**Mobile welding robot vehicle: product brief**

**Who and why**
Fabrication halls weld large frames that are too heavy to bring to a robot cell. They want the robot brought to the work: a low, battery-driven, omnidirectional vehicle that carries a six-axis arc-welding arm with all its equipment.

**Travel**
- Moves forwards, sideways and on the spot at 0.5 m/s or more, following the hall's magnetic guide lines
- Carries 2,000 kg on its decks, on top of its own outfit
- Crosses ledges and dips of 7 mm with every wheel on the floor
- Fits gates and bays, folded for travel: 3.5 m long, 2.4 m wide, 2.3 m high
- At most 2.8 t without load, for lifting by the hall's 3.2 t crane
- Runs 6 hours on a charge at 2 kW average, and recharges within 12 hours from a 230 V, 16 A socket

**Welding**
- MIG/MAG up to 400 A, from the hall's 400 V, 63 A five-pole sockets (IEC 60309)
- 10 kg at the tool flange, ISO 9409-1-50-4-M6
- Reaches seams 0.8 m beyond the front and both sides, 0.6 to 1.2 m above the floor
- The torch shifts no more than 0.5 mm when the arm swings out

**Safety and surroundings**
- ISO 3691-4 and ISO 10218-2; people walk in the same aisles
- 5 to 40 °C, grinding dust, weld spatter

**Business**
- 12 a year
- Works cost at most €160,000 each; all tooling together at most €80,000
- We build and service the arm too. Drives and wearing parts must be replaceable from trade stock.

**Our means**
A builder of special vehicles and handling machines, with its own machining, sheet-metal, welding, paint, assembly and electrical shops. Foundries, forges, moulders, printing bureaus, gear cutters, heat treaters and spring makers are within a day's drive.

The designer's answer:

**Sideways through the hall**

I estimate the vehicle at 2.2 t. With 2 t on deck, each of four wheels carries 4,200 × 9.81 / 4 = 10.3 kN.

Four steered drive wheels would also move it in every direction, but need eight drives and a slewing bearing under every wheel load. Four Mecanum wheels need four drives and no steering, so they suit the cost aim. I accept 32 rollers that dislike grit.

Each wheel is 406 mm across. A 48 V, 1.5 kW servo motor and a 100:1 planetary reducer give 430 N m, or 430 / 0.203 = 2.1 kN at the floor. Driving forwards, two wheels climbing a 7 mm ledge together need 2 × 10.3 × 0.27 = 5.6 kN; the four give 8.5 kN. At 180°/s the vehicle does 0.64 m/s.

The reducer doesn't carry the vehicle. A 65 mm axle in two 6213 bearings does. As the wheel turns, the contact runs along each roller; I allow 72 mm to either side of the wheel's middle. At rated torque, 10.3 kN × 210 mm, plus 2.1 kN of side thrust × 203 mm, gives 2,590 N m, or 96 MPa. The outer bearing sees 28 kN on average. With a rating of about 58 kN, that is (58/28)³ = 9 million turns, about 5,000 hours at full load and speed. At a roller's outer end, though, it takes 40 kN, its whole static rating: a larger bearing must take its place, with housing and axle to suit.

A rigid chassis would lift one wheel over a dip, and a Mecanum vehicle then wanders. So each wheel hangs on a swing arm, 214 mm from its pivot, with a coil spring 394 mm out. At 146 N/mm the spring gives 146 × (394/214)² = 495 N/mm at the wheel. Full load sinks the vehicle 10 mm and leaves nearly 9 mm of upward travel; empty, the wheel can drop about 9 mm.

The price is the sideways overhang. At rated torque, 10.3 kN × 334 mm and the side thrust twist the pivot with 3.9 kN m. The bronze bushes, 160 mm apart, then take up to 27 kN, and the lugs, 221 mm apart, up to 20 kN. The 30 mm C45 pin sees 20 kN × 30.5 mm / 2,650 mm³ = 230 MPa.

Plasma-cut S355 plate and turned parts suit 48 modules a year. The 384 roller treads justify one mould, which shapes TPU over turned aluminium cores.

**Standing still to weld**

On its springs the vehicle would lean. The stretched arm with its load makes about 0.9 kN m about the swivel. That changes each wheel's load by 300 N, or 0.6 mm, and the torch, 1.9 m out, by 1.5 mm. So four electric jacks stand the chassis on the floor. They travel 60 mm, 45 of it to the floor; the remaining 15 lifts the wheels clear after their 9 mm of droop. Each is rated 15 kN against a mean of 10.3.

The chassis is a welded tray: floor plate, two 10 mm bulkheads, 5 mm walls and two 100 × 100 × 6 beams. The spring posts push up on the beams 440 mm outside the bulkheads: 5.6 kN × 440 mm / 62,300 mm³ = 40 MPa. The pad under the arm is faced after welding, because welding would pull it out of flat.

**An arm with its hoses through the wrist**

The arm stands on the centreline, 507 mm forward of the middle. That puts its axis about 1,080 mm from the bumpers on both sides and at the front. With the torch at 45°, the highest seam puts the wrist 1,183 mm from the shoulder. Links of 560 and 750 mm reach 1,310, and the shoulder stands 435 mm out from the swivel.

I estimate the moving masses at 23 kg for the lower arm, 27 for the elbow, 12 for the forearm and 8 for the wrist with its torch. I take the 10 kg load 100 mm ahead of the flange for the wrist axes.

- Swivel: about 150 kg m² with the arm stretched and the turret counted. The 2,400 N m peak gives 16 rad/s². Its 3 kW motor gives 9 × 124.2 = 1,118 N m before losses; I rate it 850.
- Shoulder: holding takes about 600 N m, of 750.
- Elbow: about 220, of 360.
- Roll: about 47 with the wrist bent, of 70.
- Bend: about 43 with the torch on top of the load, of 44. This is the tightest axis.
- Flange: about 10 with the load 100 mm off its axis, of 27.

Cycloidal reducers drive the first three axes and strain wave reducers the wrist. All have main bearings that carry the next link. The shoulder's motor on its own axis would stand 225 mm out, so I set it below and use a toothed belt. A second brake and encoder sit on the reducer's input, since a belt can break.

A flange motor back at the elbow would need a shaft into the wrist's barrel, where the hoses must run. I put hollow motors at the joints, as one cartridge design for both bend and flange. The torch's five lines fill 44% of a 26 mm guard tube.

Milled from solid, the lower arm alone would start as a 50 kg block and end at about 11 kg. I sand-cast the seven housings in A356 and machine only their joints, cover faces and holes. Wooden patterns are affordable at 12 a year; the castings need draft, cores and stock on the milled faces. I estimate the lower arm's weakest section modulus at 58 cm³: 2,400 N m gives 41 MPa, against a yield near 165 after T6 heat treatment. Fatigue at its openings is still to be worked out. Eight M10 screws hold the shoulder by friction: 8 × 40 kN × 0.15 × 58 mm = 2,780 N m, above the 1,950 N m peak. But their washers press on the casting with 183 MPa, above its yield, so larger ones must go in, and the preload that lasts must be measured: at least 28 kN.

**Power, heat and leads**

Two 48 V, 150 Ah lithium iron phosphate modules hold 14.4 kWh, or 7.2 hours at 2 kW. They lie low between the axles. The 30 A charger needs 10 hours.

The arm and welding source run on mains. Arc power near 14 kW, 400 A at 34 V, means some 2 kW of loss in the source, far beyond a 360 W cabinet cooler. The source therefore breathes outside air through its own ducts, and the cooler serves only the electronics.

Most of the vehicle's leads run behind the side walls, and guards take them past the wheels. Eleven lines go up the swivel in a 46 mm tube. They are held at the base and on the turret, so they twist over the length between. A boom on a welded frame carries the loose hoses.

Two scanners at opposite corners look out above the safety edges. These run round the skirt, but leave a gap of 200 mm at the guide sensor in the middle of each face. A leg fits in there, so the edges must run on across the middle and the guide sensors make way for them; whether the sensors still read the line from their new place has to be tested. A coded sensor allows travel only with the arm folded.

Cabinet, hatches and hoods are laser-cut, and bent where they need it, and the lamp and pull recesses are printed in PA12. None of these needs a tool of its own.

**Putting it together, and getting back in**

The chassis is welded, machined and painted. Wheel modules are built on the bench and pinned in. Jacks, batteries and control plates go in from above, then decks, cabinet and frames. The arm comes down in one piece, but for its torch, onto two dowels, and four M16 screws hold it. The middle deck then slides in over its feet.

Four side doors open to the wheel drives. One battery lifts out under the deck cover, and the second slides into its place.

**Against the brief**

- Size: met, 3,180 × 2,160 × 2,050 mm folded.
- Mass: 2.2 t on my estimate, against 2.8; the parts' masses must be added up, since every wheel load above rests on them, and the vehicle weighed. Even at 2.8 t, two of the four 1.5 t lifting points carry it on vertical chains.
- 2,000 kg on deck: not yet shown. Evenly spread, it keeps the beams under their yield of 235 MPa, and axle and pin under about 300. Fatigue at the axle's 1.5 mm fillet and the roller axles' 5 mm seats in the discs have yet to be calculated; the roller treads are to be tested. Equipment leaves little free deck, and an off-centre load will tilt it. The deck must get stops and lashing points that hold the load where wheels, springs and jacks can bear it; that place has to be worked out from the weight on each wheel, and equipment may have to move for it.
- Speed and directions: met, 0.64 m/s. Line following is to be tested.
- 7 mm ledges and dips: forwards, nearly 9 mm of travel either way covers them if the weight is evenly spread. That margin is thin and shifts with the new springs, so it is to be tested with them and the real weight on each wheel. Sideways the small rollers must climb the ledge, which may take more than rated torque: to be tested.
- Six hours and recharging: met by calculation, 7.2 and 10 hours.
- 400 A from the hall's socket: equipment rated for it; heat at 40 °C to be tested.
- 10 kg at the standard flange: to be tested. With the load's centre on the flange's axis and 100 mm ahead of it, the bend axis needs 43 of its 44 N m, before any pull from the hoses. That leaves too little on estimated masses: the bend must get a stronger drive.
- Seams: met by geometry straight out from the arm on all three sides; clearance to the hanging hoses is to be tested.
- 0.5 mm steadiness: to be tested on the jacks.
- Safety standards: to be assessed, with stopping distances measured.
- Dust, spatter and 5 to 40 °C: to be tested; the arm's flat covers have no gaskets. They must get some that stand spatter.
- Trade stock: met for motors, reducers, bearings and seals. Missed for the roller treads and axles, wheel axles, pivot pins, suspension springs, the wrist motors' shafts, sleeves and front shields, the roll shaft, the tubes that the arm's seals run on, and the swivel's two spur gears, which are our own parts. The springs must change to a catalogue size, with the wheels' travel worked out anew for its rate; for the rest I ask the buyer whether spares from our own shelf will do.
- Cost and tooling: not costed. Four drives, wooden patterns, bent sheet and printed recesses serve them. Before release I must cost both for 12 a year, against €160,000 each and €80,000.

I leave three things open. Laser-cut deck and wall edges must be broken by hand. The shoulder casting has a thin sliver to dress. The roll coupling's keyed bore has 0.02 mm of play, which a clamping hub must take up.

The model that follows still lacks the changes I ask for above, and must not be released without them.

design.py (build123d, millimetres) builds the pieces and their assembly, and ends with product, the parts list, where each made piece names the folder of its shop programs. Part 1 of 7:

FILE: design.py
"""Omnidirectional carrier with a six-axis arc welding arm. Millimetres; z up, +x to the rear, -y the left side."""

import math
from bisect import bisect
from collections import defaultdict
from contextlib import contextmanager
from functools import cache
from itertools import accumulate

from build123d import *


def grid(xs, ys):
    return [(x, y) for x in xs for y in ys]


def ring(circle, count, first=0, about=(0, 0)):
    turns = [math.radians(first + 360 * k / count) for k in range(count)]
    return [(about[0] + circle / 2 * math.cos(a), about[1] + circle / 2 * math.sin(a)) for a in turns]


def pair(size):
    return (-size, size)


def toward(length, degrees):
    return length * math.cos(math.radians(degrees)), length * math.sin(math.radians(degrees))


# ---- Threads (ISO 261, ISO 273)
PITCH = {3: 0.5, 4: 0.7, 5: 0.8, 6: 1, 8: 1.25, 10: 1.5, 12: 1.75, 16: 2}
CLEAR = {3: 3.4, 4: 4.5, 5: 5.5, 6: 6.6, 8: 9, 10: 11, 12: 13.5, 16: 17.5}
PILOT_PLAY = 0.1  # pilots too large for the boring head are circled with an end mill, which strays by this much
EARTH_BOSS, EARTH_TIP = 4, 16
LEAD_IN, DOWEL_SLIP, ZERO_MARK = 0.8, 0.02, (3.5, 2.5)
JOINT_DOWEL_DEPTH = 13  # a joint's dowel is pressed into the casting on the bench, and slides into the reducer
KEYED_SLIP = 0.03  # pinion and pulleys are bored F7 and slide on by hand, which spares the bearings of motor and reducer
PIN_PLAY = 0.08  # of a pin that only clocks what a close pilot centres
CLINCH_HOLE = 5.4  # self-clinching nut M4
BUTTON_HOLE = 22.5  # IEC 60947-5-1 panel hole

# ---- Chassis
LENGTH, WIDTH, SKIRT = 3000, 2000, 40
CORNER_X, CORNER_Y = 150, 60
WALL, WALL_BEND, DECK, LIP = 5, 6, 6, 8
FRONT_TOP, REAR_TOP, STEP_X = 514, 594, 90
FRONT_DECK, REAR_DECK = FRONT_TOP + DECK, REAR_TOP + DECK
SEAM_X, INSIDE_Y = 1288, WIDTH / 2 - WALL
BULKHEAD_X, BULKHEAD = 780, 10
BEAM, BEAM_Y, BEAM_END, BEAM_WALL = 100, 490, 1330, 6
FLOOR, DECK_HOLE = 6, 8.2
FLOOR_TOP = SKIRT + FLOOR
CROSS, CROSS_GAP, CROSS_XS, CROSS_SCREWS = 80, 3, (130, 895, 1290), (-600, -400, 400, 600)
PAD, PAD_X, PAD_SEAT, ARM_FOOT = 25, (-BULKHEAD_X, -270), (500, 1), 470
PAD_TOOLING, HARNESS_Y = grid((-700, -350), pair(380)), 211
BEARER, BEARER_XS = 60, (PAD_X[1] + 30, -90, 62)
AISLE, TRUNK, RISER_X = 905, 360, 1365  # the cables' runs behind the side walls, their top height, and the runs across the ends
AISLE_SLOT, AISLE_Z, GUARD_X, GUARD_DEPTH = (30, 200), 280, (BULKHEAD_X + BULKHEAD + 1, 1250), 115
MOTOR_PORTS, SMALL_PORT = grid(pair(109), (TRUNK + 15,)), 40
JACK_X, JACK_Y, JACK_CLEAR, JACK_STROKE, JACK_TOP, JACK_SCREWS = 40, 670, 45, 60, 440, grid(pair(46), (110, 320))
DECK_JOINT, NOSE_SCREWS, MID_SCREWS = -785, (-1400, -1130, -860), (-700, -350, 0)
DECK_COVER, DECK_COVER_T = (235, 770, -880, 270), 4
DECK_COVER_SCREWS = grid((250, 755), (-865, -305, 255))
WATER_COOLER_AT, WATER_COOLER_FEET = (-170, 330), grid(pair(143), (0,))
ARM_CABLE_HOLE, DRIVE_CABLE_HOLE = (1385, 150), (1385, 40)

# ---- What the walls carry
DOOR_W, DOOR_H, DOOR_X, DOOR_Z, DOOR_GAP = 650, 256, 445, 282, 3
HINGE_X, HINGE_DEPTH, LATCH_X, KEEPER = 308, 11, -285, 20
CAM_FACE = -WALL - KEEPER - 0.8  # room for the plate's tolerance and its paint
DOOR_OPEN = 2 * math.degrees(math.atan((DOOR_W / 2 - HINGE_X) / HINGE_DEPTH))
VENT, VENT_HOLE = 154, 125
STRIP_H, STRIP_T, STRIP_Z, END_STRIP_Z = 50, 20, 460, 552
STRIPS = {"long": (780, (-187, 0, 187)), "short": (420, (0,)), "rear": (630, (-135, 135))}
SIDE_STRIPS = [("short", -1095), ("long", -391), ("long", 391), ("short", 1095)]
RING_X, RING_Z = 832, 470
RAIL_Z, EDGE_Z, EDGE_H, EDGE_OUT, EDGE_GAP = 56, 96, 56, 78, 100
RAILS = {"side": (1240, (-540, -270, 0, 270, 540)), "end": (820, (-360, -120, 120, 360)), "corner": (136, pair(35))}
RAIL_SCREW_Z, SIDE_RAIL_X, END_RAIL_Y = 131, 720, 510
GUIDE_SCREWS, GUIDE_BRACKET_SCREWS, GUIDE_LEAD = grid(pair(78), (62,)), grid(pair(78), (104, 126)), (0, 118)
LAMP_W, LAMP_H, LAMP_DEPTH, LAMP_DROP = 100, 150, 45, 96
LAMP_SCREWS, STOP_SPOT, LAMP_SPOT = grid(pair(41), pair(66)), (0, 22), (0, -26)
PANEL_W, PANEL_H, PANEL_Y, PANEL_Z, PANEL_DEPTH = 430, 220, 615, 455, 40
PANEL_SCREWS = grid(pair(203), pair(98))
LEFT_PANEL = [("Amber selector", -157, 48), ("Selector", -79, 48), ("Socket", 0, 42), ("Stop button", -157, -52), ("Toggle switch", -79, -52), ("Green button", 0, -52)]
RIGHT_PANEL = [("Stop button", -172, 42), ("Battery gauge", -103, 42), ("Amber lamp", -30, 42), ("Selector", 56, 42), ("Green button", -172, -52), ("White button", -103, -52), ("Red button", -30, -52), ("Selector", 56, -52), ("Main switch", 148, -4)]
HATCH, HATCH_Z, HATCH_H, HATCH_Y = 2, 211, 138, 330
HATCH_END_SCREWS, HATCH_SIDE_X, HATCH_ROWS = (350, 620, 890), 1300, pair(59)
MID_HATCH_W, MID_HATCH_H, MID_HATCH_Z = 584, 258, 271
MID_HATCH_SCREWS = grid((95, 280), pair(117))
SLOT_Z, SLOT_SCREWS = 475, grid((-88, 0, 88), pair(26))
HOOD_Z, HOOD = 294, [(-12.3, 4), (74.7, 4), (138, 98), (78, 138)]
HOOD_SCREWS, SCANNER_AT, SCANNER_TURN = grid((14, 52), (HOOD_Z + 25,)), (82, 77), 52
SCANNER_SCREWS, SCANNER_LEAD = ring(40, 2), (45, HOOD_Z - 9)
SCANNER_HOLE, GUIDE_HOLE, PORT = 10.5, 18, 70  # cable ways

# ---- Wheels and suspension
WHEEL_X, WHEEL_Y, WHEEL_R = 1050, 750, 203
ROLLERS, ROLLER_R, ROLLER_ARC, ROLLER_HALF, TREAD = 8, 44, 367, 102, 8
ROLLER_CIRCLE, ROLLER_SEAT, ROLLER_POCKET, ROLLER_SCREW_SEAT = WHEEL_R - ROLLER_R, 106, 41, 123
ROLLER_AXLE_END, ROLLER_SLOT = ROLLER_SEAT + 5, 20.1
DISC_D, DISC_IN, DISC_OUT, DISC_WEB, DISC_RECESS = 388, 68, 108, 90, 220
HUB_D, HUB_SPIGOT, WHEEL_BORE, HUB_SCREWS, HUB_DOWEL = 160, 95, 60, ring(130, 6), toward(65, 30)
WHEEL_FILLET, BEARING_FILLET = 3, 1.5  # at the axle's shoulders; a 6213 takes 1.5 at most (ISO 582)
HOUSING_FRONT, WHEEL_BEARINGS, SWING_FACE, SWING = -120, (-149, -235), -247, 30
SWING_MID, SWING_BORE, SWING_TOOLING = SWING_FACE - SWING / 2, 130, [(-130, 0), *grid((100,), pair(66))]
REDUCER_SCREWS, HOUSING_SCREWS, CAP_SCREWS = ring(165, 4, 45), ring(165, 4), ring(132, 4, 45)
REDUCER_FACE, REDUCER_L, WHEEL_RATIO = SWING_FACE - SWING, 200, 100
PIVOT_X, PIVOT_HALF, LUG, SWING_RANGE = -214, 100, 20, [-2.3, 5]
PIN, PIN_HEAD, PIN_FLATS, PIVOT_BUSH, PIVOT_TUBE = 30, (44, 10), 36, (36, 40), (60, 34)
PIVOT_TUBE_SEAT = PIVOT_TUBE[0] + 0.4
# 146 N/mm: the empty vehicle takes 18 of the spring and the rated load 18 more, which is half of the way to the buffer
SPRING_X, SHELF, SPRING_SEAT, SPRING_FITTED, SPRING_FREE, SPRING_D, SPRING_WIRE, SPRING_COILS = 180, 20, 8, 185, 203, 86, 14, 7
BUFFER, BUMP_GAP, REBOUND_GAP, ROD_SLEEVE, ROD_WAY = 30, 36.5, 16.5, (22, 17), 32

# ---- Vehicle electrics
BATTERIES, BATTERY_FEET, BATTERY_POLES = grid((500,), (-215, 205)), grid(pair(217), pair(150)), grid((-150, -90), (130,))
PLATE, CHASSIS_EARTH = 5, (-150, -840)
PLATE_X, PLATE_Y, PLATE_FEET = 460, 760, grid(pair(200), (30,))
PLATE_SLOTS = {"large": ((-150, 180), 110), "medium": ((30, 180), 80), "small": ((190, 180), 55), "narrow": ((126, 180), 55), "slim": ((-50, 180), 55)}
# width, half the distance between its screws, depth
UNITS = {"Wheel drive": (150, 110, 70), "Charger": (150, 80, 110), "Main contactor": (90, 80, 90), "Vehicle controller": (150, 80, 60), "DC converter": (110, 80, 60), "Radio receiver": (70, 55, 45), "Main fuse": (45, 55, 50), "Safety relay": (45, 55, 110), "Safety controller": (68, 55, 100), "Edge evaluator": (45, 55, 100), "Control fuses": (54, 55, 70), "Drive breaker": (54, 55, 75), "Mains monitor": (45, 55, 100), "Arm drive": (90, 110, 180), "Robot controller": (220, 110, 130), "Power supply": (100, 80, 125), "Mains contactor": (55, 55, 110), "Circuit breaker": (54, 55, 75), "Branch breakers": (126, 55, 75)}
BOARD_W, BOARD_H, BOARD_SCREWS = 100, 160, grid(pair(44), pair(74))
BOARD_PLUGS = [*grid((38,), range(56, -57, -16)), (-30, 68), (-38, 0), (31, 70)]  # eight outputs, the supply, the controller's lines, the brakes' loop through the safety relay

# ---- Cabinet
CAB_BACK, CAB_FRONT, CAB_Y, CAB_EAVE, CAB_ROOF, CAB_SHEET = 990, 1468, 835, 1290, 35, 2
CAB_DOOR_FACE, CAB_DOOR_DEPTH, CAB_DOOR_Z = 1491, 20, (610, 1286)
CAB_DOORS, MULLION = {"left": (-CAB_Y, 12), "right": (24, CAB_Y)}, (-15, 50)
CAB_HINGE, CAB_HINGE_ZS, CAB_OPEN = (1463, 843), (720, 1180), 120
CAB_LOCK, KEY_SWITCH, ISOLATOR, DIAL, SCREEN = (82, 937), (355, 936), (465, 935), (645, 997), (248, 1135)
SCREEN_SCREWS = grid(pair(102), pair(77))
COOLER, COOLER_SCREWS, COOLER_DISPLAY = (1240, 960), grid(pair(120), pair(255)), (84, 38, 122)
WELDER, WELDER_FEET, WELDER_STUDS, WELDER_AIR = (1250, -390), grid((160,), pair(280)), grid((-160,), pair(280)), grid(pair(265), (330,))
CABINET_EARTH, DOOR_EARTH, GLAND_AT, GASKET = (1080, 0), (760, 700), (-520, 700), 5
GASKET_W, GASKET_SQUEEZE, WELDER_DUCT, DOOR_LIP = 10, 2, (110, 260), (9, 3)
RACK_GAP, RACK_Y, RACK_STUDS = 60, 430, grid(pair(345), (40, 600))
RACK = [*[("Arm drive", (y, 500), 110) for y in range(-275, 276, 110)], ("Robot controller", (-220, 200), 110), ("Power supply", (0, 200), 80), ("Mains contactor", (130, 130), 55), ("Mains contactor", (210, 130), 55), ("Circuit breaker", (295, 130), 55), ("Branch breakers", (240, 290), 55), ("Drive breaker", (130, 290), 55), ("Mains monitor", (335, 290), 55)]
HOSE_PORT, DUCT_PORT, WATER_PORT, PENDANT_SOCKET = (-600, 700), (400, 670), (10, 720), (1330, 900)
MOTOR_CABLE = 18  # a wheel motor's: 4 x 6 mm2, with pairs for brake and encoder
# split rubber entries: the hole, the wall, and the leads (diameter, x, y) round which they close
ENTRIES = {"Hose": (PORT, CAB_SHEET, [(7, -12, 0), (10, 14, 16), (16, 10, -16)]), "Duct": (PORT, CAB_SHEET, [(13, -15, 0), (8, 15, 0)]), "Water": (SMALL_PORT, CAB_SHEET, [(10, -8, 0), (10, 8, 0)]), "Signal": (PORT, FLOOR, [(7, 0, -16), (7, 0, 0), (7, 0, 16), (5, 16, 0)]), "Harness": (PORT, FLOOR, [(46, 0, 0)]), "Motor": (SMALL_PORT, FLOOR, [(MOTOR_CABLE, 0, 0)]), "Blind": (PORT, FLOOR, [])}
PENDANT_AT, PARK_AT, PARK_TOP, PARK_SCREWS = (1330, -110), (494, -70), 725, grid(pair(28), (0,))  # the park sensor
DUCT_X, DUCT_Y, DUCT_W, DUCT_H, DUCT_SCREWS = (200, 987), 400, 200, 155, grid((240, 780), pair(113))

# ---- Frames, boom, signal post
ARCH_X, ARCH_YS, ARCH_W, ARCH_KNEE, ARCH_TOP = 895, (-990, -110), 845, 1265, 1445
ARCH_DEEP, ARCH_WIDE, FOOT = 100, 80, 10
ARCH_KNEE_Z = ARCH_KNEE - ARCH_WIDE / 2 * math.tan(math.radians(22.5))
ARCH_RUN = ARCH_TOP - ARCH_WIDE / 2 - ARCH_KNEE_Z
BRACE_X, BRACE_ANGLE, FOOT_L, FOOT_SCREWS = 357, 44, 170, grid((13,), pair(22))
UPRIGHT_FOOT_X, BRACE_FOOT_X = 780, 260
BOOM_PIVOT, BOOM_L, BOOM_DROOP, BOOM_TURN, BOOM = (915, -975, 1397), 545, 8, 168, 40
BOOM_BOLTS, FORK = [(-750, 1405), (-630, 1405)], 75
FRAME_SLEEVE, POST_SLEEVE = (20, 14), (14, 9)  # keep the bolts from crushing the hollow sections
SADDLE_R, SADDLE_ARC, SADDLE_W, SADDLE_DROP = 240, 48, 70, 150
SADDLE_KEEPER, KEEPER_BOLT = (34, 6), (0, 77)
POST, POST_AT, POST_TOP, POST_SCREWS, TOWER_SCREWS = 100, (147, -915), 1072, grid((40,), pair(64)), ring(54, 4, 45)
POST_FOOT, TOWER_LEAD = 8, (POST_AT[0] + 32, POST_AT[1])
RAIL_TOP, STAND_Y, STAND_W, STAND_X, STAND_BOX = 1045, -510, 180, 465, (745, 770, 975)
CROSS_RAIL, STAND_BACK, STAND_SCREWS = (20, 70), 10, grid(pair(45), (RAIL_TOP - 15, RAIL_TOP - 55))
STAND_POST_X, STAND_POST_TOP, CLEANER_SCREWS = 535, 1380, (1210, 1350)
REAMER_SCREWS, REAMER_X = grid(pair(62), (1290,)), 242  # the nozzle comes down between the case and the frame
BOX, BOX_H, BOX_SHEET, BOX_AT = 136, 155, 1.5, (-1320, -917)

# ---- Arm
ARM_X, ARM_POSE = -507, -4
BASE_R, BASE_TOP, BASE_SEAT, BASE_FLAT, BASE_PAD = 192, 628, 596, 190, 116
BASE_COVER_Z, BASE_COVER_SCREWS, BASE_LUG_HOLES = 585, grid((-90, -30, 30, 90), pair(23)), grid(pair(16), (582, 610))
BASE_FEET, BASE_BOLTS, BASE_DOWELS = 24, grid(pair(134), pair(200)), [(-134, 232), (134, -232)]
BASE_WINDOW, BASE_WINDOW_Z, SOCKET_SCREWS, HOOD_LOCKS = (140, 28), 554, grid(pair(80), pair(20)), grid(pair(58), (0,))
FEET_TOOLING, SEAT_TOOLING, LOWER_ARM_TOOLING, FOREARM_TOOLING = grid(pair(112), pair(230)), ring(96, 3), grid((235, 385), pair(22)), [(575, 0), *grid((685,), pair(13))]  # holes that hold the castings on the mill
TURRET_Z, TURRET_PARTING, A1_FLANGE, A1_GEAR, GEAR_FACE, A1_PAD = (632, 714), 702, 655, 676, 18, 735
NECK_SCREWS, NECK_DOWELS, NECK_FLOOR = [*grid((76,), pair(45)), *grid((140,), pair(60)), (153, 0)], [(76, 0), (152, 30)], 760
LID_FACE, LID_STOCK, LID_AT, LID_SCREWS, OIL_PLUG = 195, 5, (58, 668), grid(pair(20), (0,)), (0, 688)
MODULE, A1_TEETH, A1_RATIO = 2, (98, 29), 36.75
A1_MOTOR_X = -MODULE * sum(A1_TEETH) / 2
A1_CASE_SCREWS, A1_OUT_SCREWS, A1_GEAR_SCREWS = ring(230, 16, 213.75)[:14], ring(134, 6), ring(80, 4, 45)
SWIVEL_SEAL = (70, 8)  # keeps the gears' grease in and grinding dust out
A1_DOWEL, PINION_HUB = toward(67, 30), 24
A2_AT, A2_MOTOR_AT, NECK, JOINT_FACE = (435, 1042), (184, 864), 98, 104
NECK_OUTLINE = [(32, A1_PAD - 14, 12), (204, A1_PAD - 14, 12), (300, 800, 150), (633, 1014, 118), (409, 1240, 118), (298, 1050, 30), (168, 1038, 60), (-24, 925, 12), (42, 852, 30)]
A2_PULLEYS, A2_SHAFT, DRIVE_PLATE, BELT_Z = (61, 81.5), 28, 10, 120
A2_BELT_TURN = math.degrees(math.atan2(A2_AT[1] - A2_MOTOR_AT[1], A2_AT[0] - A2_MOTOR_AT[0]))
A2_BELT_SPAN = math.dist(A2_AT, A2_MOTOR_AT)
DRIVE_PLATE_SCREWS, BELT_COVER_SCREWS = [*[toward(116, a) for a in (-50, 0, 90, 180)], *ring(160, 2, 90, (A2_BELT_SPAN, 0))], [(A2_BELT_SPAN / 2 + x, 0) for x in pair(60)]
TENSION_X, TENSION_SCREWS = A2_BELT_SPAN + 78, grid((0,), pair(22))
A2_BRAKE, A2_BRAKE_SCREWS = (-204, -166), ring(88, 4, 45)  # from the reducer's flange
SHOULDER_BUFFER = (270, 975)
HOSE_ARM_SCREWS, PLATFORM_SCREWS = [(26, 930), (56, 900)], grid((-222,), (-70, 0, 50))
HOSE_ARM_TOP, SPOOL_AT, SPOOL_Y = (-262, 1190), (-320, 900), 76
FEEDER_SCREWS, SPOOL_SCREWS, PUSHER_SCREWS = grid((-270,), (790, 850)), grid((-350,), (865, 925)), [(-180, 1114), (-110, 1051)]
LOWER_ARM, A2_POSE, ARM_IN, ARM_OUT, JOINT_COVER = 560, 5.6, 130, 225, 168
A2_BACK = 72  # from upright; further back stand the hose arm and the swivel's motor
LOWER_ARM_ROWS = [(x, -h, h, 133, 223, 6, 178) for x, h in ((-127, 127), (10, 127), (150, 108), (350, 86), (470, 96), (550, 105), (665, 105))]
JOINT_COVER_SCREWS, ARM_HATCH_X, ARM_HATCH_SCREWS, ARM_CABLE_XS = ring(156, 3, 180), 305, grid(pair(130), pair(38)), (200, 320)
# cycloidal reducers: flange, case screws' circle, pilot, depth in the housing, output, its screws' circle, their size
RV = {"A2": (222, 204, 190, 50, 160, 116, 10), "A3": (190, 175, 160, 45, 135, 96, 10)}  # RV-80E, RV-40E
A3_POSE, A4_OFFSET, FOREARM, ELBOW_TOP, ELBOW_BOTTOM, A4_RING = 98.5, 25, 750, 165, -110, 12
ELBOW_ROWS = [(ELBOW_BOTTOM, -96, 86, -84, 84, 2.5, 0), (-60, -124, 93, -93, 93, 3, 0), (0, -134, 96, -97, 97, 3.4, 0), (80, -128, 97, -97, 97, 3, 0), (ELBOW_TOP, -97, 97, -97, 97, 2, 0)]
ELBOW_ROOM = [(ELBOW_BOTTOM, -60, 60, -60, 60, 2, 0), (-88, -62, 62, -60, 60, 2, 0), (-20, -108, 78, -76, 76, 3, 0), (80, -108, 80, -78, 78, 3, 0), (140, -64, 64, -64, 64, 2, 0), (ELBOW_TOP, -62, 62, -62, 62, 2, 0)]
A4_RING_SCREWS, A4_FIXED_SCREWS, A4_CASE_SCREWS = ring(168, 8, 22.5), ring(84, 6), ring(130, 8, 22.5)
A4_PLATE_SCREWS, A4_CAP_SCREWS, A4_PLATE = ring(138, 4, 45), ring(166, 3, 90), 8
A4_PLATE_PILOT, A4_PIN, A4_GENERATOR_SCREW = 126, toward(42, 30), -6.5
FOREARM_FOOT, A5_SEAT, FOREARM_SIDE = ELBOW_TOP + A4_RING + 2, 72, 146
FOREARM_ROWS = [(FOREARM_FOOT, -96, 96, -96, 96, 2, 0), (215, -95, 92, -88, 88, 2, 0), (255, -102, 70, -74, 74, 2.3, 0), (310, -117, 15, -67, 67, 2.8, 0), (390, -133, -38, -64, 64, 3.5, 0), (480, -142, -66, -62, 62, 4.2, 0), (570, -143, -74, -60, 60, 5, 0), (745, -143, -75, -56, 56, 5, 0), (FOREARM + 56, -143, -75, -56, 56, 5, 0)]
FOREARM_ROOM = [(FOREARM_FOOT, -55, 55, -55, 55, 2, 0), (228, -56, 55, -55, 55, 2, 0), (262, -86, 42, -60, 60, 2.3, 0), (310, -107, -2, -58, 58, 2.8, 0), (390, -124, -50, -56, 56, 3.5, 0), (480, -133, -76, -52, 52, 4, 0), (570, -132, -83, -42, 42, 4, 0), (730, -126, -84, -28, 28, 3, 0)]
FOREARM_COVER_L, FOREARM_COVER_W = 215, 96
FOREARM_COVER_SCREWS = grid((-FOREARM_COVER_L + 12, 0), pair(41))
A5_POSE, BARREL, A6_SEAT, WRIST_BACK, KNUCKLE, WRIST_SIDE = 65.5, 96, 167, -62, 106, 50
BARREL_SCREWS, BARREL_SCREW_SEAT = grid((106, 130), (0,)), 45.5
WRIST_CASE_SCREWS, WRIST_OUT_SCREWS, WRIST_PIN, WRIST_COVER_SCREWS = ring(85, 6, 30), ring(63, 6), toward(31.5, 30), ring(88, 3, 90)
SLEEVE_FLANGE, WRIST_OUTPUT, WRIST_PILOT, WRIST_BORES = 3, 24, 74, [(76, 47), (70, 76)]
GUARD_TUBE, GUARD_SEAT, GUARD_BORES = (28, 26, 125), 10, [(35, 80), (30, 85)]
# where the parts of a wrist drive begin and end, from the reducer's flange
SHIELD_Z, FRONT_BEARING_Z, MOTOR_Z, REAR_BEARING_Z, BRAKE_Z, READER_Z, SHAFT_END = (-16, -4), (-16, -9), (-39, -17), (-47, -40), (-63, -49), (-70, -63), -75
SHAFT_BORE, SHAFT_FLAT, GENERATOR_SCREWS, BRAKE_SCREWS = 30, 16.2, ring(43, 4, 45), ring(58, 4, 45)
FOREARM_LEAD_X, WRIST_LEAD, STATOR_LEAD = 440, (-27, 0), (-30, 0)
TOOL_FLANGE, TOOL_SCREWS, TOOL_PIN, TOOL_PILOT = 18, ring(50, 4, 45), (0, 25), 31.5  # ISO 9409-1-50-4-M6
TORCH_PATH = [(262, 0), (400, 22), (478, 22), (572, 3)]
# servo motors: frame, pilot, screws' circle, their size, length, shaft, its length
MOTORS = {"wheel": (130, 110, 145, 8, 200, 22, 55), "large": (142, 130, 165, 10, 225, 24, 58), "elbow": (100, 95, 115, 8, 170, 19, 40), "roll": (60, 50, 70, 5, 115, 14, 30)}
MOTOR_SOCKET, MOTOR_PLUG = (85, -205), (70, -14)
ZERO_MARKS = {
    "Arm base": [((*toward(191, 225), 618), (*toward(1, 225), 0))],
    "Turret": [((*toward(191, 225), 660), (*toward(1, 225), 0))],
    "Shoulder housing": [((A2_AT[0], -NECK, A2_AT[1] - 130), (0, -1, 0))],
    "Lower arm": [((-126, 0, 178), (-1, 0, 0)), ((LOWER_ARM + 104, 0, 178), (1, 0, 0))],
    "Elbow housing": [((0, -A4_OFFSET - 98.5, 96), (0, -1, 0))],
    "Roll ring": [((97, 0, 6), (1, 0, 0))],
    "Forearm": [((187, 0, 95), (0, 0, 1)), ((FOREARM, -86, 54), (0, 0, 1))],
    "Wrist housing": [((0, KNUCKLE / 2, 62), (0, 1, 0))],
    "Wrist cap": [((51, 0, 15), (1, 0, 0))],
    "Tool flange": [((40, 0, 5), (1, 0, 0))],
}


# ================================================================ Features
ORIGIN = ((0, 0),)
CUT = Mode.SUBTRACT


def outline(corners):
    """A face through corners (x, y) or (x, y, radius)."""
    corners = [c for k, c in enumerate(corners) if math.dist(c[:2], corners[k - 1][:2]) > 1e-6]
    spots, runs = [Vector(c[0], c[1]) for c in corners], []
    for k, c in enumerate(corners):
        here = spots[k]
        back, on = (spots[k - 1] - here).normalized(), (spots[(k + 1) % len(spots)] - here).normalized()
        r, half = (c[2] if len(c) > 2 else 0), math.radians(back.get_angle(on)) / 2
        reach = r / math.tan(half) if r else 0
        runs.append((here + back * reach, here + (back + on).normalized() * (r / math.sin(half) - r) if r else None, here + on * reach))
    edges = []
    for (a, mid, b), (following, _, _) in zip(runs, runs[1:] + runs[:1]):
        if mid is not None:
            edges.append(Edge.make_three_point_arc(a, mid, b))
        if (following - b).length > 1e-6:
            edges.append(Edge.make_line(b, following))
    return Face(Wire(edges))


def shifted(points, by, closed=False):
    """The line through points, moved to its left; by is one distance, or one for each side."""
    spots, count = [Vector(p[0], p[1]) for p in points], len(points)
    sides = count if closed else count - 1
    ways = [(spots[(k + 1) % count] - spots[k]).normalized() for k in range(sides)]
    bys, out = by if isinstance(by, list) else [by] * sides, []
    for k, spot in enumerate(spots):
        i, j = ((k - 1) % sides, k) if closed else (max(k - 1, 0), min(k, sides - 1))
        a, b = ways[i], ways[j]
        turn = a.cross(b).Z
        new = spot + (b * bys[i] - a * bys[j]) / turn if abs(turn) > 1e-9 else spot + Vector(-a.Y, a.X) * bys[i]
        out.append((new.X, new.Y, turn))
    return out


def prism(corners, z0, z1, on=Plane.XY, mode=Mode.ADD):
    extrude(on.offset(z0) * outline(corners), z1 - z0, dir=on.z_dir, mode=mode)


def block(x0, x1, y0, y1, z0, z1, r=0, on=Plane.XY, mode=Mode.ADD):
    prism([(x0, y0, r), (x1, y0, r), (x1, y1, r), (x0, y1, r)], z0, z1, on, mode)


def blocks(w, h, z0, z1, spots=ORIGIN, r=0, on=Plane.XY, mode=Mode.ADD):
    with BuildSketch(on.offset(z0)) as sketch:
        with Locations(*spots):
            RectangleRounded(w, h, r) if r else Rectangle(w, h)
    extrude(sketch.sketch, z1 - z0, dir=on.z_dir, mode=mode)


def rounds(d, z0, z1, spots=ORIGIN, on=Plane.XY, mode=Mode.ADD):
    with BuildSketch(on.offset(z0)) as sketch:
        with Locations(*spots):
            Circle(d / 2)
    extrude(sketch.sketch, z1 - z0, dir=on.z_dir, mode=mode)


def holes(d, z0, z1, spots=ORIGIN, on=Plane.XY):
    rounds(d, z0, z1, spots, on, CUT)


def turned(profile, spots=ORIGIN, on=Plane.XY, mode=Mode.ADD):
    """Revolves a profile of (diameter, z) or (diameter, z, corner radius) about z."""
    solid = Solid.revolve(Plane.XZ * outline([(p[0] / 2, *p[1:]) for p in profile]), 360, Axis.Z)
    add([on.location * Pos(x, y) * solid for x, y in spots], mode=mode)


def tapped(m, depth, z, spots=ORIGIN, on=Plane.XY, way=-1):
    """Blind threads that start at z, with the tap drill's run-out and point."""
    core, drilled = round(m - PITCH[m] + 0.01, 1), depth + 2 * PITCH[m]
    turned([(d, z + way * deep) for d, deep in ((0, 0), (m, 0), (m, depth), (core, depth), (core, drilled), (0, drilled + 0.3 * core))], spots, on, CUT)


def dowelled(d, depth, z, spots=ORIGIN, on=Plane.XY, way=-1):
    """Blind reamed holes that start at z, with the drill's point."""
    core = round(d - 0.2, 1)
    turned([(size, z + way * deep) for size, deep in ((0, 0), (d, 0), (d, depth), (core, depth), (core, depth + 0.5), (0, depth + 0.5 + 0.3 * core))], spots, on, CUT)


def pilot_bore(d, mouth, floor, spots=ORIGIN, on=Plane.XY):
    """A seat with a lead-in at its mouth."""
    turned([(0, mouth), (d + 2 * LEAD_IN, mouth), (d, mouth + math.copysign(LEAD_IN, floor - mouth)), (d, floor), (0, floor)], spots, on, CUT)


def zero_marks(piece):
    """Drilled marks on both links of a joint, which stand in line at its mastering position."""
    d, depth = ZERO_MARK
    for at, outward in ZERO_MARKS[piece]:
        turned([(0, -depth), (d, 0.3 * d - depth), (d, 3), (0, 3)], on=Plane(at, z_dir=outward), mode=CUT)


def countersunk(m, z0, z1, spots):
    """Through holes for ISO 10642 heads at z1."""
    turned([(0, z0), (CLEAR[m], z0), (CLEAR[m], z1 - (2.24 * m - CLEAR[m]) / 2), (2.24 * m, z1), (0, z1)], spots, mode=CUT)


def tube_ring(outer, inner, z0, z1):
    turned([(inner, z0), (outer, z0), (outer, z1), (inner, z1)])


def bent(points, t, z0, z1, on=Plane.XY, r=None):
    """A strip of sheet, t thick to the left of points, with inside bend radius r."""
    r, other = r or t, shifted(points, t)
    radii = [(0, 0) if k in (0, len(points) - 1) else (r + t, r) if o[2] > 0 else (r, r + t) for k, o in enumerate(other)]
    prism([(*p, a) for p, (a, _) in zip(points, radii)] + [(*o[:2], b) for o, (_, b) in zip(other, radii)][::-1], z0, z1, on)


def tray(corners, t, heights, on=Plane.XY):
    """Sheet from z = -t to 0 inside the corners (counterclockwise), each side with a flange down (+) or up (-) of that outside height."""
    base = shifted(corners, [2 * t if h else 0 for h in heights], closed=True)
    prism([p[:2] for p in base], -t, 0, on)
    for k, h in enumerate(heights):
        if h:
            a, b = Vector(base[k][:2]), Vector(base[(k + 1) % len(base)][:2])
            way = (b - a).normalized()
            across = Plane(on.location * Plane(a, x_dir=(way.Y, -way.X, 0), z_dir=-way).location)
            line = [(2 * t, -h), (2 * t, 0), (0, 0)] if h > 0 else [(0, -t), (2 * t, -t), (2 * t, -h - t)]
            bent(line, t, 0.5 - (b - a).length, -0.5, across)


def rectangle(x0, x1, y0, y1):
    return [(x0, y0), (x1, y0), (x1, y1), (x0, y1)]


def box_section(w, h, wall, length, mitres=(0, 0)):
    """Hollow section along z from 0 to length, its ends cut at these angles across w."""
    blocks(w, h, -w, length + w, r=2 * wall)
    blocks(w - 2 * wall, h - 2 * wall, -w, length + w, r=wall, mode=CUT)
    a, b = (w * math.tan(math.radians(m)) for m in mitres)
    prism([(-w, -a), (w, a), (w, length + b), (-w, length - b)], -h, h, Plane.XZ, Mode.INTERSECT)


def moved(spots, to):
    return [(x + to[0], y + to[1]) for x, y in spots]


def ears(pitch, at=(0, 0)):
    return moved(grid((0,), pair(pitch)), at)


# ================================================================ Standard parts
def hex_socket(across, top, depth):
    prism(ring(across / math.cos(math.pi / 6), 6), top - depth, top, mode=CUT)


@cache
def make_cap_screw(m, length):
    head, key = {3: (5.5, 2.5), 4: (7, 3), 5: (8.5, 4), 6: (10, 5), 8: (13, 6), 10: (16, 8), 12: (18, 10), 16: (24, 14)}[m]
    with BuildPart() as screw:
        turned([(0, -length), (m, -length), (m, 0), (head, 0), (head, 0.9 * m), (head - 0.2 * m, m), (0, m)])
        hex_socket(key, m, 0.55 * m)
    return screw.part


@cache
def make_button_screw(m, length):
    head, key = {4: (7.6, 2.5), 5: (9.5, 3), 6: (10.5, 4), 8: (14, 5)}[m]
    with BuildPart() as screw:
        turned([(0, -length), (m, -length), (m, 0), (head, 0), (head, 0.08 * m), (0.9 * head, 0.25 * m), (0.5 * head, 0.55 * m), (0, 0.55 * m)])
        hex_socket(key, 0.55 * m, 0.35 * m)
    return screw.part


@cache
def make_flat_screw(m, length):
    with BuildPart() as screw:
        turned([(0, -length), (m, -length), (m, -0.62 * m), (2.24 * m, 0), (0, 0)])
        hex_socket(0.625 * m, 0, 0.4 * m)
    return screw.part


@cache
def make_hex_bolt(m, length):
    with BuildPart() as bolt:
        prism(ring(1.5 * m / math.cos(math.pi / 6), 6), 0, 0.625 * m)
        rounds(m, -length, 0)
    return bolt.part


@cache
def make_set_screw(m, length):
    with BuildPart() as screw:
        rounds(m, -length, 0)
        hex_socket(m / 2, 0, 0.55 * m)
    return screw.part


@cache
def make_nut(m, across, height, collar=0):
    with BuildPart() as nut:
        prism(ring(across / math.cos(math.pi / 6), 6), 0, height)
        if collar:
            rounds(0.9 * across, height, height + collar)
        holes(m, 0, height + collar)
    return nut.part


@cache
def make_weld_nut(m):
    flange, across, height = {8: (22.5, 13, 10), 10: (26.5, 16, 13)}[m]  # ISO 21670
    with BuildPart() as nut:
        add(make_nut(m, across, height))
        tube_ring(flange, m, 0, 1.5)
    return nut.part


@cache
def make_earth_stud():
    with BuildPart() as stud:
        turned([(0, 0), (30, 0), (30, EARTH_BOSS), (6, EARTH_BOSS), (6, EARTH_TIP), (0, EARTH_TIP)])
    return stud.part


@cache
def make_clinch_nut():
    with BuildPart() as nut:
        turned([(4, -0.9), (CLINCH_HOLE, -0.9), (CLINCH_HOLE, 0), (7.9, 0), (7.9, 2), (4, 2)])
    return nut.part


@cache
def make_gland():
    """M40 x 1.5, its thread toward -z, drawn tight on the mains lead."""
    with BuildPart() as gland:
        turned([(0, -13), (40, -13), (40, 0), (44, 0), (44, 34), (36, 42), (0, 42)])
        for z0, z1 in ((0, 7), (16, 32)):
            prism(ring(46 / math.cos(math.pi / 6), 6), z0, z1)
        holes(28, -13, 42)
    return gland.part


@cache
def make_ring(outer, inner, height):
    """Washers, bearing rings, seals, buffers and spacers."""
    with BuildPart() as part:
        tube_ring(outer, inner, 0, height)
    return part.part


@cache
def make_grommet(hole, sheet):
    """It lines a hole from z = 0 to the sheet's thickness, with its lip below."""
    with BuildPart() as grommet:
        turned([(hole - 4, -2), (hole + 6, -2), (hole + 6, 0), (hole + 0.2, 0), (hole + 0.2, sheet), (hole - 4, sheet)])
    return grommet.part


@cache
def make_blanking_plug():
    with BuildPart() as plug:
        rounds(CLEAR[6] + 0.2, -6, 0)
    return plug.part


@cache
def make_cable_entry(kind):
    """It fills a hole from z = 0 to the wall's thickness, with its flange below."""
    hole, wall, leads = ENTRIES[kind]
    with BuildPart() as entry:
        turned([(0, -4), (hole + 8, -4), (hole + 8, 0), (hole + 0.2, 0), (hole + 0.2, wall), (0, wall)])
        for d, x, y in leads:
            holes(d + 0.5, -4, wall, [(x, y)])
    return entry.part


@cache
def make_aisle_seal():
    """Its lips are drawn spread by the thickest lead."""
    w, h = AISLE_SLOT
    with BuildPart() as seal:
        blocks(w + 10, h + 10, -3, 0, r=10)
        blocks(w + 2.2, h + 2.2, 0, BULKHEAD, r=11)
        blocks(14.5, h - 12, -3, BULKHEAD, r=7, mode=CUT)
    return seal.part


@cache
def make_dowel(d, length):
    """Drawn at its nominal size, without the oversize that makes it tight; so are the lip seals."""
    with BuildPart() as pin:
        turned([(0, 0), (0.9 * d, 0), (d, 0.1 * d), (d, length - 0.1 * d), (0.9 * d, length), (0, length)])
    return pin.part


@cache
def make_key(w, h, length):
    with BuildPart() as key:  # DIN 6885 A
        with BuildSketch():
            SlotOverall(length, w)
        extrude(amount=h)
    return key.part


# ================================================================ Chassis
# A wall's frame lies in its outer face at floor level: x to the right, y up, z outward.
WING = math.hypot(CORNER_X, CORNER_Y)
WING_TURN = math.degrees(math.atan2(CORNER_X, CORNER_Y))
LEFT, RIGHT = (Plane((0, s * WIDTH / 2, 0), x_dir=(-s, 0, 0), z_dir=(0, s, 0)).location for s in (-1, 1))
FRONT, REAR = (Plane((s * LENGTH / 2, 0, 0), x_dir=(0, s, 0), z_dir=(s, 0, 0)).location for s in (-1, 1))
PLAN = Plane((0, 0, 0), x_dir=(1, 0, 0), z_dir=(0, 1, 0))  # looks down on a wall's frame; its y points inward
ACROSS_WALL = Plane((0, 0, 0), x_dir=(0, 0, 1), z_dir=(-1, 0, 0))  # a section through a wall: x outward, y up
END_LINE = [(WIDTH / 2 - CORNER_Y, 0), (WIDTH / 2, CORNER_X), (WIDTH / 2, LENGTH / 2 - SEAM_X)]


def wing(s):
    """The chamfered corner's face, in an end wall's frame."""
    return Pos(s * (WIDTH - CORNER_Y) / 2, 0, -CORNER_X / 2) * Rot(0, s * WING_TURN, 0)


def wall_return(s):
    """The side's face, in an end wall's frame; x is measured from the end."""
    return Plane(Pos(s * WIDTH / 2, 0, 0) * Rot(0, s * 90, 0))


def strip_screws(kind):
    length, singles = STRIPS[kind]
    return grid(pair(length / 2 - 18 - 12 * (kind != "long")), pair(13)) + grid(singles, (0,))


SIDE_STRIP_SCREWS = [spot for kind, x in SIDE_STRIPS for spot in moved(strip_screws(kind), (x, STRIP_Z))]


def rail_screws(kind, x):
    return moved(grid(RAILS[kind][1], (RAIL_SCREW_Z,)), (x, 0))


def guide_holes():
    holes(5, -WALL, 0, GUIDE_SCREWS + GUIDE_BRACKET_SCREWS)
    holes(GUIDE_HOLE, -WALL, 0, [GUIDE_LEAD])


@cache
def make_side_wall():
    with BuildPart() as wall:
        prism([(-SEAM_X, SKIRT), (SEAM_X, SKIRT), (SEAM_X, REAR_TOP), (STEP_X, REAR_TOP), (STEP_X, FRONT_TOP), (-SEAM_X, FRONT_TOP)], -WALL, 0)
        blocks(DOOR_W, DOOR_H, -WALL, 0, grid(pair(DOOR_X), (DOOR_Z,)), r=3, mode=CUT)
        holes(CLEAR[8], -WALL, 0, SIDE_STRIP_SCREWS)
        holes(5, -WALL, 0, [spot for x in pair(SIDE_RAIL_X) for spot in rail_screws("side", x)])
        holes(CLEAR[16], -WALL, 0, grid(pair(RING_X), (RING_Z,)))
        guide_holes()
    return wall.part


@cache
def make_end_wall(rear):
    top = REAR_TOP if rear else FRONT_TOP
    with BuildPart() as wall:
        bent([(-x, y) for x, y in END_LINE[::-1]] + END_LINE, WALL, SKIRT, top, PLAN, WALL_BEND)
        guide_holes()
        for s in (-1, 1):
            corner = Plane(wing(s))
            blocks(LAMP_W - 23, LAMP_H - 27, -WALL, 0, [(0, top - LAMP_DROP)], r=8, on=corner, mode=CUT)
            holes(4, -WALL, 0, moved(LAMP_SCREWS, (0, top - LAMP_DROP)), corner)
            holes(5, -WALL, 0, rail_screws("corner", 0) + (HOOD_SCREWS if s < 0 else []), corner)
            holes(5, -WALL, 0, rail_screws("end", s * END_RAIL_Y) + moved(grid([s * y for y in HATCH_END_SCREWS], HATCH_ROWS), (0, HATCH_Z)))
            holes(5, -WALL, 0, moved(grid((s * (LENGTH / 2 - HATCH_SIDE_X),), HATCH_ROWS), (0, HATCH_Z)), wall_return(s))
            blocks(480, 90, -WALL, 0, [(s * HATCH_END_SCREWS[1], HATCH_Z)], r=10, mode=CUT)
        holes(SCANNER_HOLE, -WALL, 0, [SCANNER_LEAD], Plane(wing(-1)))
        if rear:
            blocks(PANEL_W, PANEL_H, -WALL, 0, grid(pair(PANEL_Y), (PANEL_Z,)), r=3, mode=CUT)
            blocks(MID_HATCH_W - 50, MID_HATCH_H - 50, -WALL, 0, [(0, MID_HATCH_Z)], r=10, mode=CUT)
            blocks(162, 40, -WALL, 0, [(0, SLOT_Z)], r=4, mode=CUT)
            holes(5, -WALL, 0, [(s * x, MID_HATCH_Z + y) for x, y in MID_HATCH_SCREWS for s in (-1, 1)])
            holes(4, -WALL, 0, moved(SLOT_SCREWS, (0, SLOT_Z)))
            holes(CLEAR[8], -WALL, 0, moved(strip_screws("rear"), (0, END_STRIP_Z)))
    return wall.part


def plate_frames():
    """The four control plates: x along the plate, y up from the floor plate, z toward the door."""
    return [side * Pos(x, FLOOR_TOP, PLATE_Y - WIDTH / 2) for side in (LEFT, RIGHT) for x in pair(PLATE_X)]


@cache
def make_floor_plate():
    with BuildPart() as floor:
        blocks(2 * BULKHEAD_X, 2 * INSIDE_Y, 0, FLOOR)
        holes(6, 0, FLOOR, [spot for at in BATTERIES for spot in moved(BATTERY_FEET, at)])
        holes(6, 0, FLOOR, [tuple((at * Pos(x, 0, -back)).position)[:2] for at in plate_frames() for x, back in PLATE_FEET])
        holes(60, 0, FLOOR, grid(pair(BULKHEAD_X - JACK_X), pair(JACK_Y)))
    return floor.part


@cache
def make_bulkhead():
    notches = [(y + s * BEAM / 2, z) for y in (BEAM_Y, -BEAM_Y) for s, z in ((1, FRONT_TOP), (1, FRONT_TOP - BEAM), (-1, FRONT_TOP - BEAM), (-1, FRONT_TOP))]
    with BuildPart() as plate:
        prism([(-INSIDE_Y, SKIRT), (INSIDE_Y, SKIRT), (INSIDE_Y, FRONT_TOP), *notches, (-INSIDE_Y, FRONT_TOP)], 0, BULKHEAD)
        holes(PORT, 0, BULKHEAD, [(0, TRUNK)])
        holes(SMALL_PORT, 0, BULKHEAD, MOTOR_PORTS)
        blocks(*AISLE_SLOT, 0, BULKHEAD, grid(pair(AISLE), (AISLE_Z,)), r=10, mode=CUT)
        holes(10, 0, BULKHEAD, [spot for y in pair(JACK_Y) for spot in moved(JACK_SCREWS, (y, 0))])
    return plate.part


@cache
def make_cable_guard():
    """A channel on the side wall's back, which takes the leads past a wheel."""
    half = AISLE_SLOT[1] / 2 + 15
    with BuildPart() as guard:
        bent([(0, half), (-GUARD_DEPTH, half), (-GUARD_DEPTH, -half), (0, -half)], 2, *pair((GUARD_X[1] - GUARD_X[0]) / 2), ACROSS_WALL)
    return guard.part


@cache
def make_jack(ram):
    """From the bulkhead's face along x. Four of them stand the chassis on the floor while the arm works."""
    axis, top = [(JACK_X, 0)], 290
    with BuildPart() as jack:
        if ram:
            turned([(0, JACK_CLEAR), (56, JACK_CLEAR, 2), (56, JACK_CLEAR + 13), (40, JACK_CLEAR + 13), (40, top - 10), (50, top - 10), (50, top), (0, top)], axis)
        else:
            block(0, 10, -60, 60, 80, 350)
            blocks(68, 68, JACK_CLEAR + 19, JACK_TOP, axis, r=4)
            holes(40.2, JACK_CLEAR, top, axis)
            holes(50.2, top - 10 - JACK_STROKE, top, axis)
            holes(CLEAR[10], 0, 10, JACK_SCREWS, Plane.YZ)
    return jack.part


BEAM_START = WALL - LENGTH / 2

@cache
def make_long_beam():
    with BuildPart() as beam:
        box_section(BEAM, BEAM, BEAM_WALL, BEAM_END - BEAM_START)
        holes(6, BEAM / 2 - BEAM_WALL, BEAM / 2, [(0, BEAM_START - x) for x in NOSE_SCREWS + MID_SCREWS], PLAN)
    return beam.part


@cache
def make_cross_member(gap=0):
    with BuildPart() as beam:
        box_section(CROSS, CROSS, BEAM_WALL, 2 * (INSIDE_Y - gap))
        holes(6, CROSS / 2 - BEAM_WALL, CROSS / 2, [(0, y + gap - INSIDE_Y) for y in CROSS_SCREWS], PLAN)
    return beam.part


@cache
def make_bearer(outer):
    with BuildPart() as beam:
        box_section(BEARER, BEARER, 5, INSIDE_Y - BEAM_Y - BEAM / 2 if outer else 2 * BEAM_Y - BEAM)
    return beam.part


@cache
def make_arm_pad():
    width, skim = PAD_SEAT
    with BuildPart() as pad:
        block(*PAD_X, *pair(BEAM_Y - BEAM / 2), skim - PAD, skim)
        block(*PAD_X, *pair(width / 2), 0, skim, mode=CUT)
        holes(16, -PAD, 0, moved(BASE_BOLTS, (ARM_X, 0)))
        holes(12, -PAD, 0, moved(BASE_DOWELS, (ARM_X, 0)))
        holes(CLEAR[6], -PAD, skim, PAD_TOOLING)  # hold it on the mill
        blocks(150, 40, -PAD, 0, [(ARM_X, HARNESS_Y)], r=19, mode=CUT)
    return pad.part


@cache
def make_lifting_pad():
    with BuildPart() as pad:
        blocks(60, 60, 0, KEEPER, r=8)
        holes(16, 0, KEEPER)
    return pad.part


def deck_end(s, x):
    """A deck's outline from x to the end s, with the lip all round."""
    return [(x, -WIDTH / 2 - LIP), *[(s * (LENGTH / 2 + LIP - dx), t * (WIDTH / 2 + LIP - dy), 10) for t, dx, dy in ((-1, CORNER_X + 5, 0), (-1, 0, CORNER_Y + 2), (1, 0, CORNER_Y + 2), (1, CORNER_X + 5, 0))], (x, WIDTH / 2 + LIP)]


@cache
def make_nose_deck():
    with BuildPart() as deck:
        prism(deck_end(-1, DECK_JOINT - 1), 0, DECK)
        holes(DECK_HOLE, 0, DECK, grid(NOSE_SCREWS, pair(BEAM_Y)))
    return deck.part


@cache
def make_middle_deck():
    with BuildPart() as deck:
        block(DECK_JOINT + 1, STEP_X - 2, 1, WIDTH / 2 + LIP, 0, DECK)
        holes(2 * BASE_R + 80, 0, DECK, [(ARM_X, 0)])
        holes(DECK_HOLE, 0, DECK, grid(MID_SCREWS, (BEAM_Y,)))
        holes(6, 0, DECK, moved(WATER_COOLER_FEET, WATER_COOLER_AT))
    return deck.part


def foot_places():
    """The frames' foot plates: one under each upright, and one under each outer brace."""
    uprights = [(UPRIGHT_FOOT_X, y + dy) for y in ARCH_YS for dy in (ARCH_WIDE / 2, ARCH_W - ARCH_WIDE / 2)]
    return uprights + [(BRACE_FOOT_X, y) for _, y in (uprights[0], uprights[-1])]


@cache
def make_rear_deck():
    x0, x1, y0, y1 = DECK_COVER
    with BuildPart() as deck:
        prism(deck_end(1, STEP_X), 0, DECK)
        block(x0 + 30, x1 - 30, y0 + 30, y1 - 30, 0, DECK, r=20, mode=CUT)
        holes(DECK_HOLE, 0, DECK, grid(CROSS_XS, CROSS_SCREWS))
        holes(6, 0, DECK, DECK_COVER_SCREWS + moved(DUCT_SCREWS, (0, DUCT_Y)))
        holes(6, 0, DECK, moved(POST_SCREWS, POST_AT))
        holes(CLEAR[10], 0, DECK, [spot for at in foot_places() for spot in moved(FOOT_SCREWS, at)])
        holes(PORT, 0, DECK, [ARM_CABLE_HOLE, DRIVE_CABLE_HOLE])
        holes(GUIDE_HOLE, 0, DECK, [TOWER_LEAD])
        holes(15, 0, DECK, cabinet_floor_screws())  # room for screw tips
    return deck.part


@cache
def make_deck_cover():
    with BuildPart() as cover:
        block(*DECK_COVER, 0, DECK_COVER_T, r=10)
        holes(CLEAR[6] + 0.9, 0, DECK_COVER_T, DECK_COVER_SCREWS)
        holes(4, 0, DECK_COVER_T, moved(PARK_SCREWS, PARK_AT))
        holes(GUIDE_HOLE, 0, DECK_COVER_T, [PARK_AT])
    return cover.part


@cache
def make_park_sensor():
    """It reads the tag under the elbow, which stands there only when the arm is folded."""
    top = PARK_TOP - REAR_DECK - DECK_COVER_T
    with BuildPart() as sensor:
        blocks(72, 40, 0, 5, r=8)
        turned([(0, 5), (30, 5), (30, top, 2), (0, top)])
        holes(CLEAR[4], 0, 5, PARK_SCREWS)
    return sensor.part


# ================================================================ Doors and what the walls carry
@cache
def make_side_door():
    with BuildPart() as door:
        blocks(DOOR_W - 2 * DOOR_GAP, DOOR_H - 2 * DOOR_GAP, -WALL, 0, r=3)
        blocks(VENT_HOLE, VENT_HOLE, -WALL, 0, r=3, mode=CUT)
        holes(BUTTON_HOLE, -WALL, 0, [(LATCH_X, 0)])
    return door.part


@cache
def make_pivot_hinge(fixed):
    edge = DOOR_H / 2
    with BuildPart() as hinge:
        if fixed:
            block(-10, 10, edge + 2, edge + 22, -WALL - 12, -WALL)
            turned([(0, edge - 19), (6, edge - 19), (6, edge - 3.9), (10, edge - 3.9), (10, edge + 2), (0, edge + 2)], [(0, HINGE_DEPTH)], PLAN)
        else:
            block(-8, 8, edge - 24, edge - 4, -WALL - 12, -WALL)
            holes(6.1, edge - 24, edge - 4, [(0, HINGE_DEPTH)], PLAN)
    return hinge.part


@cache
def make_door_stop():
    with BuildPart() as stop:
        blocks(30, 60, 0, KEEPER, r=3)
    return stop.part


@cache
def make_vent():
    barb = VENT_HOLE / 2
    with BuildPart() as vent:
        blocks(VENT, VENT, 0, 9, r=5)
        blocks(VENT_HOLE - 1, VENT_HOLE - 1, -40, 0, r=4)
        blocks(VENT_HOLE - 4, VENT_HOLE - 4, -40, 2, r=3, mode=CUT)
        blocks(VENT - 16, 4.5, 1, 9, grid((0,), [9 * k for k in range(-7, 8)]), mode=CUT)
        for s in (-1, 1):
            prism([(s * (barb - 1), WALL + 0.1), (s * (barb + 0.6), WALL + 0.1), (s * (barb - 1), WALL + 9)], -12, 12, PLAN)
    return vent.part


@cache
def make_latch_body():
    with BuildPart() as latch:
        blocks(38, 130, 0, 7, r=17)
        blocks(22, 100, 3, 7, r=10, mode=CUT)
        rounds(22, -18, 0)
        holes(12.1, -18, 7)
        rounds(11, 7, 9, [(0, -57)])  # lock cylinder
        blocks(1.5, 6, 5, 9, [(0, -57)], mode=CUT)
    return latch.part


@cache
def make_latch_handle():
    """Drawn swung out of its dish, far enough to turn."""
    with BuildPart() as handle:
        blocks(18, 96, 7.2, 11, r=8)
        rounds(17, 3.1, 7.2)
        rounds(12, CAM_FACE, 3.1)
        blocks(8, 8, CAM_FACE - 2.8, CAM_FACE)
        holes(5, CAM_FACE - 2.8, -12)
    return handle.part


@cache
def make_latch_cam():
    """Both flanks are ramps, which draw the door shut."""
    with BuildPart() as cam:
        block(-48, 11, -9, 9, 0, 3, r=4)
        blocks(8.3, 8.3, 0, 3, mode=CUT)
        for s in (-1, 1):
            prism([(s * 2, 3), (s * 9, 0.6), (s * 9, 3)], -48, -14, Plane.YZ, CUT)
    return cam.part


@cache
def make_strip(kind):
    with BuildPart() as strip:
        blocks(STRIPS[kind][0], STRIP_H, 0, STRIP_T)
        countersunk(8, 0, STRIP_T, strip_screws(kind))
    return strip.part


@cache
def make_lifting_ring():
    with BuildPart() as point:
        turned([(0, -WALL - KEEPER), (16, -WALL - KEEPER), (16, 0), (50, 0), (50, 14), (40, 40, 8), (0, 40)])
        with BuildSketch(Plane.XZ.offset(34)) as bar:
            with Locations((34, 25)):
                Circle(7)
        with BuildLine(Plane.XY.offset(25)) as link:
            CenterArc((0, -42), 34, 180, 180)
            FilletPolyline((34, -42), (34, 4), (-34, 4), (-34, -42), radius=22)
        sweep(bar.sketch, link.wire())
    return point.part


@cache
def make_edge_rail(kind):
    half = RAILS[kind][0] / 2
    with BuildPart() as rail:
        bent([(0, RAIL_SCREW_Z + 8), (0, RAIL_Z), (50, RAIL_Z)], 2, -half, half, ACROSS_WALL)
        holes(CLEAR[5] + 1, 0, 2, rail_screws(kind, 0))
    return rail.part


@cache
def make_safety_edge(kind):
    """Hollow rubber profile along x, mitred where it turns a corner."""
    side, end = (90 - WING_TURN) / 2, WING_TURN / 2
    x0, x1, m0, m1 = {"side": (EDGE_GAP, LENGTH / 2 - CORNER_X, 0, side), "end": (EDGE_GAP, WIDTH / 2 - CORNER_Y, 0, end), "corner": (-WING / 2, WING / 2, end, side)}[kind]
    across, h, far = ACROSS_WALL, EDGE_H / 2, 2 * EDGE_OUT
    with BuildPart() as edge:
        prism([(2, -h), (35, -h, 60), (EDGE_OUT + 2, -h + 12, 18), (EDGE_OUT + 2, h - 12, 18), (35, h, 60), (2, h)], -x1 - far, -x0 + far, across)
        prism([(9, -h + 6, 3), (EDGE_OUT - 6, -h + 16, 9), (EDGE_OUT - 6, h - 16, 9), (9, h - 6, 3)], -x1 - far, -x0 + far, across, CUT)
        prism([(x0 + 0.5, 0), (x1 - 0.5, 0), (x1 - 0.5 + far * math.tan(math.radians(m1)), -far), (x0 + 0.5 - far * math.tan(math.radians(m0)), -far)], -EDGE_H, EDGE_H, PLAN, Mode.INTERSECT)
        if not m0:
            prism([(2, -h), (35, -h, 60), (EDGE_OUT + 2, -h + 12, 18), (EDGE_OUT + 2, h - 12, 18), (35, h, 60), (2, h)], -x0 - 5, -x0 - 0.5, across)
    return edge.part


@cache
def make_guide_bracket():
    with BuildPart() as bracket:
        block(-95, 95, SKIRT + 3, RAIL_SCREW_Z + 8, 0, 3, r=4)
        holes(CLEAR[5], 0, 3, GUIDE_SCREWS + GUIDE_BRACKET_SCREWS)
        holes(GUIDE_HOLE, 0, 3, [GUIDE_LEAD])
    return bracket.part


@cache
def make_guide_sensor():
    with BuildPart() as sensor:
        prism([(-95, SKIRT), (95, SKIRT), (95, 74), (60, 74), (50, 84), (-50, 84), (-60, 74), (-95, 74)], 3, 37)
        holes(CLEAR[5], 3, 37, GUIDE_SCREWS)
        rounds(14, 84, 96, [(40, -20)], PLAN)
        rounds(7, 37, 39, [(62, 62)])
    return sensor.part


@cache
def make_lamp_recess():
    with BuildPart() as recess:
        blocks(LAMP_W, LAMP_H, 0, 4, r=8)
        blocks(LAMP_W - 24, LAMP_H - 28, -LAMP_DEPTH, 0, r=8)
        blocks(LAMP_W - 30, LAMP_H - 34, 3 - LAMP_DEPTH, 4, r=6, mode=CUT)
        holes(BUTTON_HOLE, -LAMP_DEPTH, 0, [STOP_SPOT, LAMP_SPOT])
        holes(CLEAR[4], 0, 4, LAMP_SCREWS)
    return recess.part


@cache
def make_pull_recess():
    with BuildPart() as recess:
        blocks(190, 66, 0, 4, r=4)
        blocks(161, 39, -34, 0, r=4)
        blocks(155, 33, -31, 4, r=3, mode=CUT)
        block(-78, 78, 6, 17, 0, 4)
        holes(CLEAR[4], 0, 4, SLOT_SCREWS)
    return recess.part


@cache
def make_panel_pan():
    with BuildPart() as pan:
        tray(rectangle(*pair(PANEL_W / 2 + 2), *pair(PANEL_H / 2 + 2)), 2, [-PANEL_DEPTH - 2] * 4)
        blocks(PANEL_W - 44, PANEL_H - 44, -2, 0, r=10, mode=CUT)
        holes(CLINCH_HOLE, -2, 0, PANEL_SCREWS)
    return pan.part


@cache
def make_panel(right):
    with BuildPart() as panel:
        blocks(PANEL_W - 6, PANEL_H - 6, 0, 2, r=3)
        holes(BUTTON_HOLE, 0, 2, [spot[1:] for spot in (RIGHT_PANEL if right else LEFT_PANEL)])
        holes(CLEAR[4], 0, 2, PANEL_SCREWS)
    return panel.part
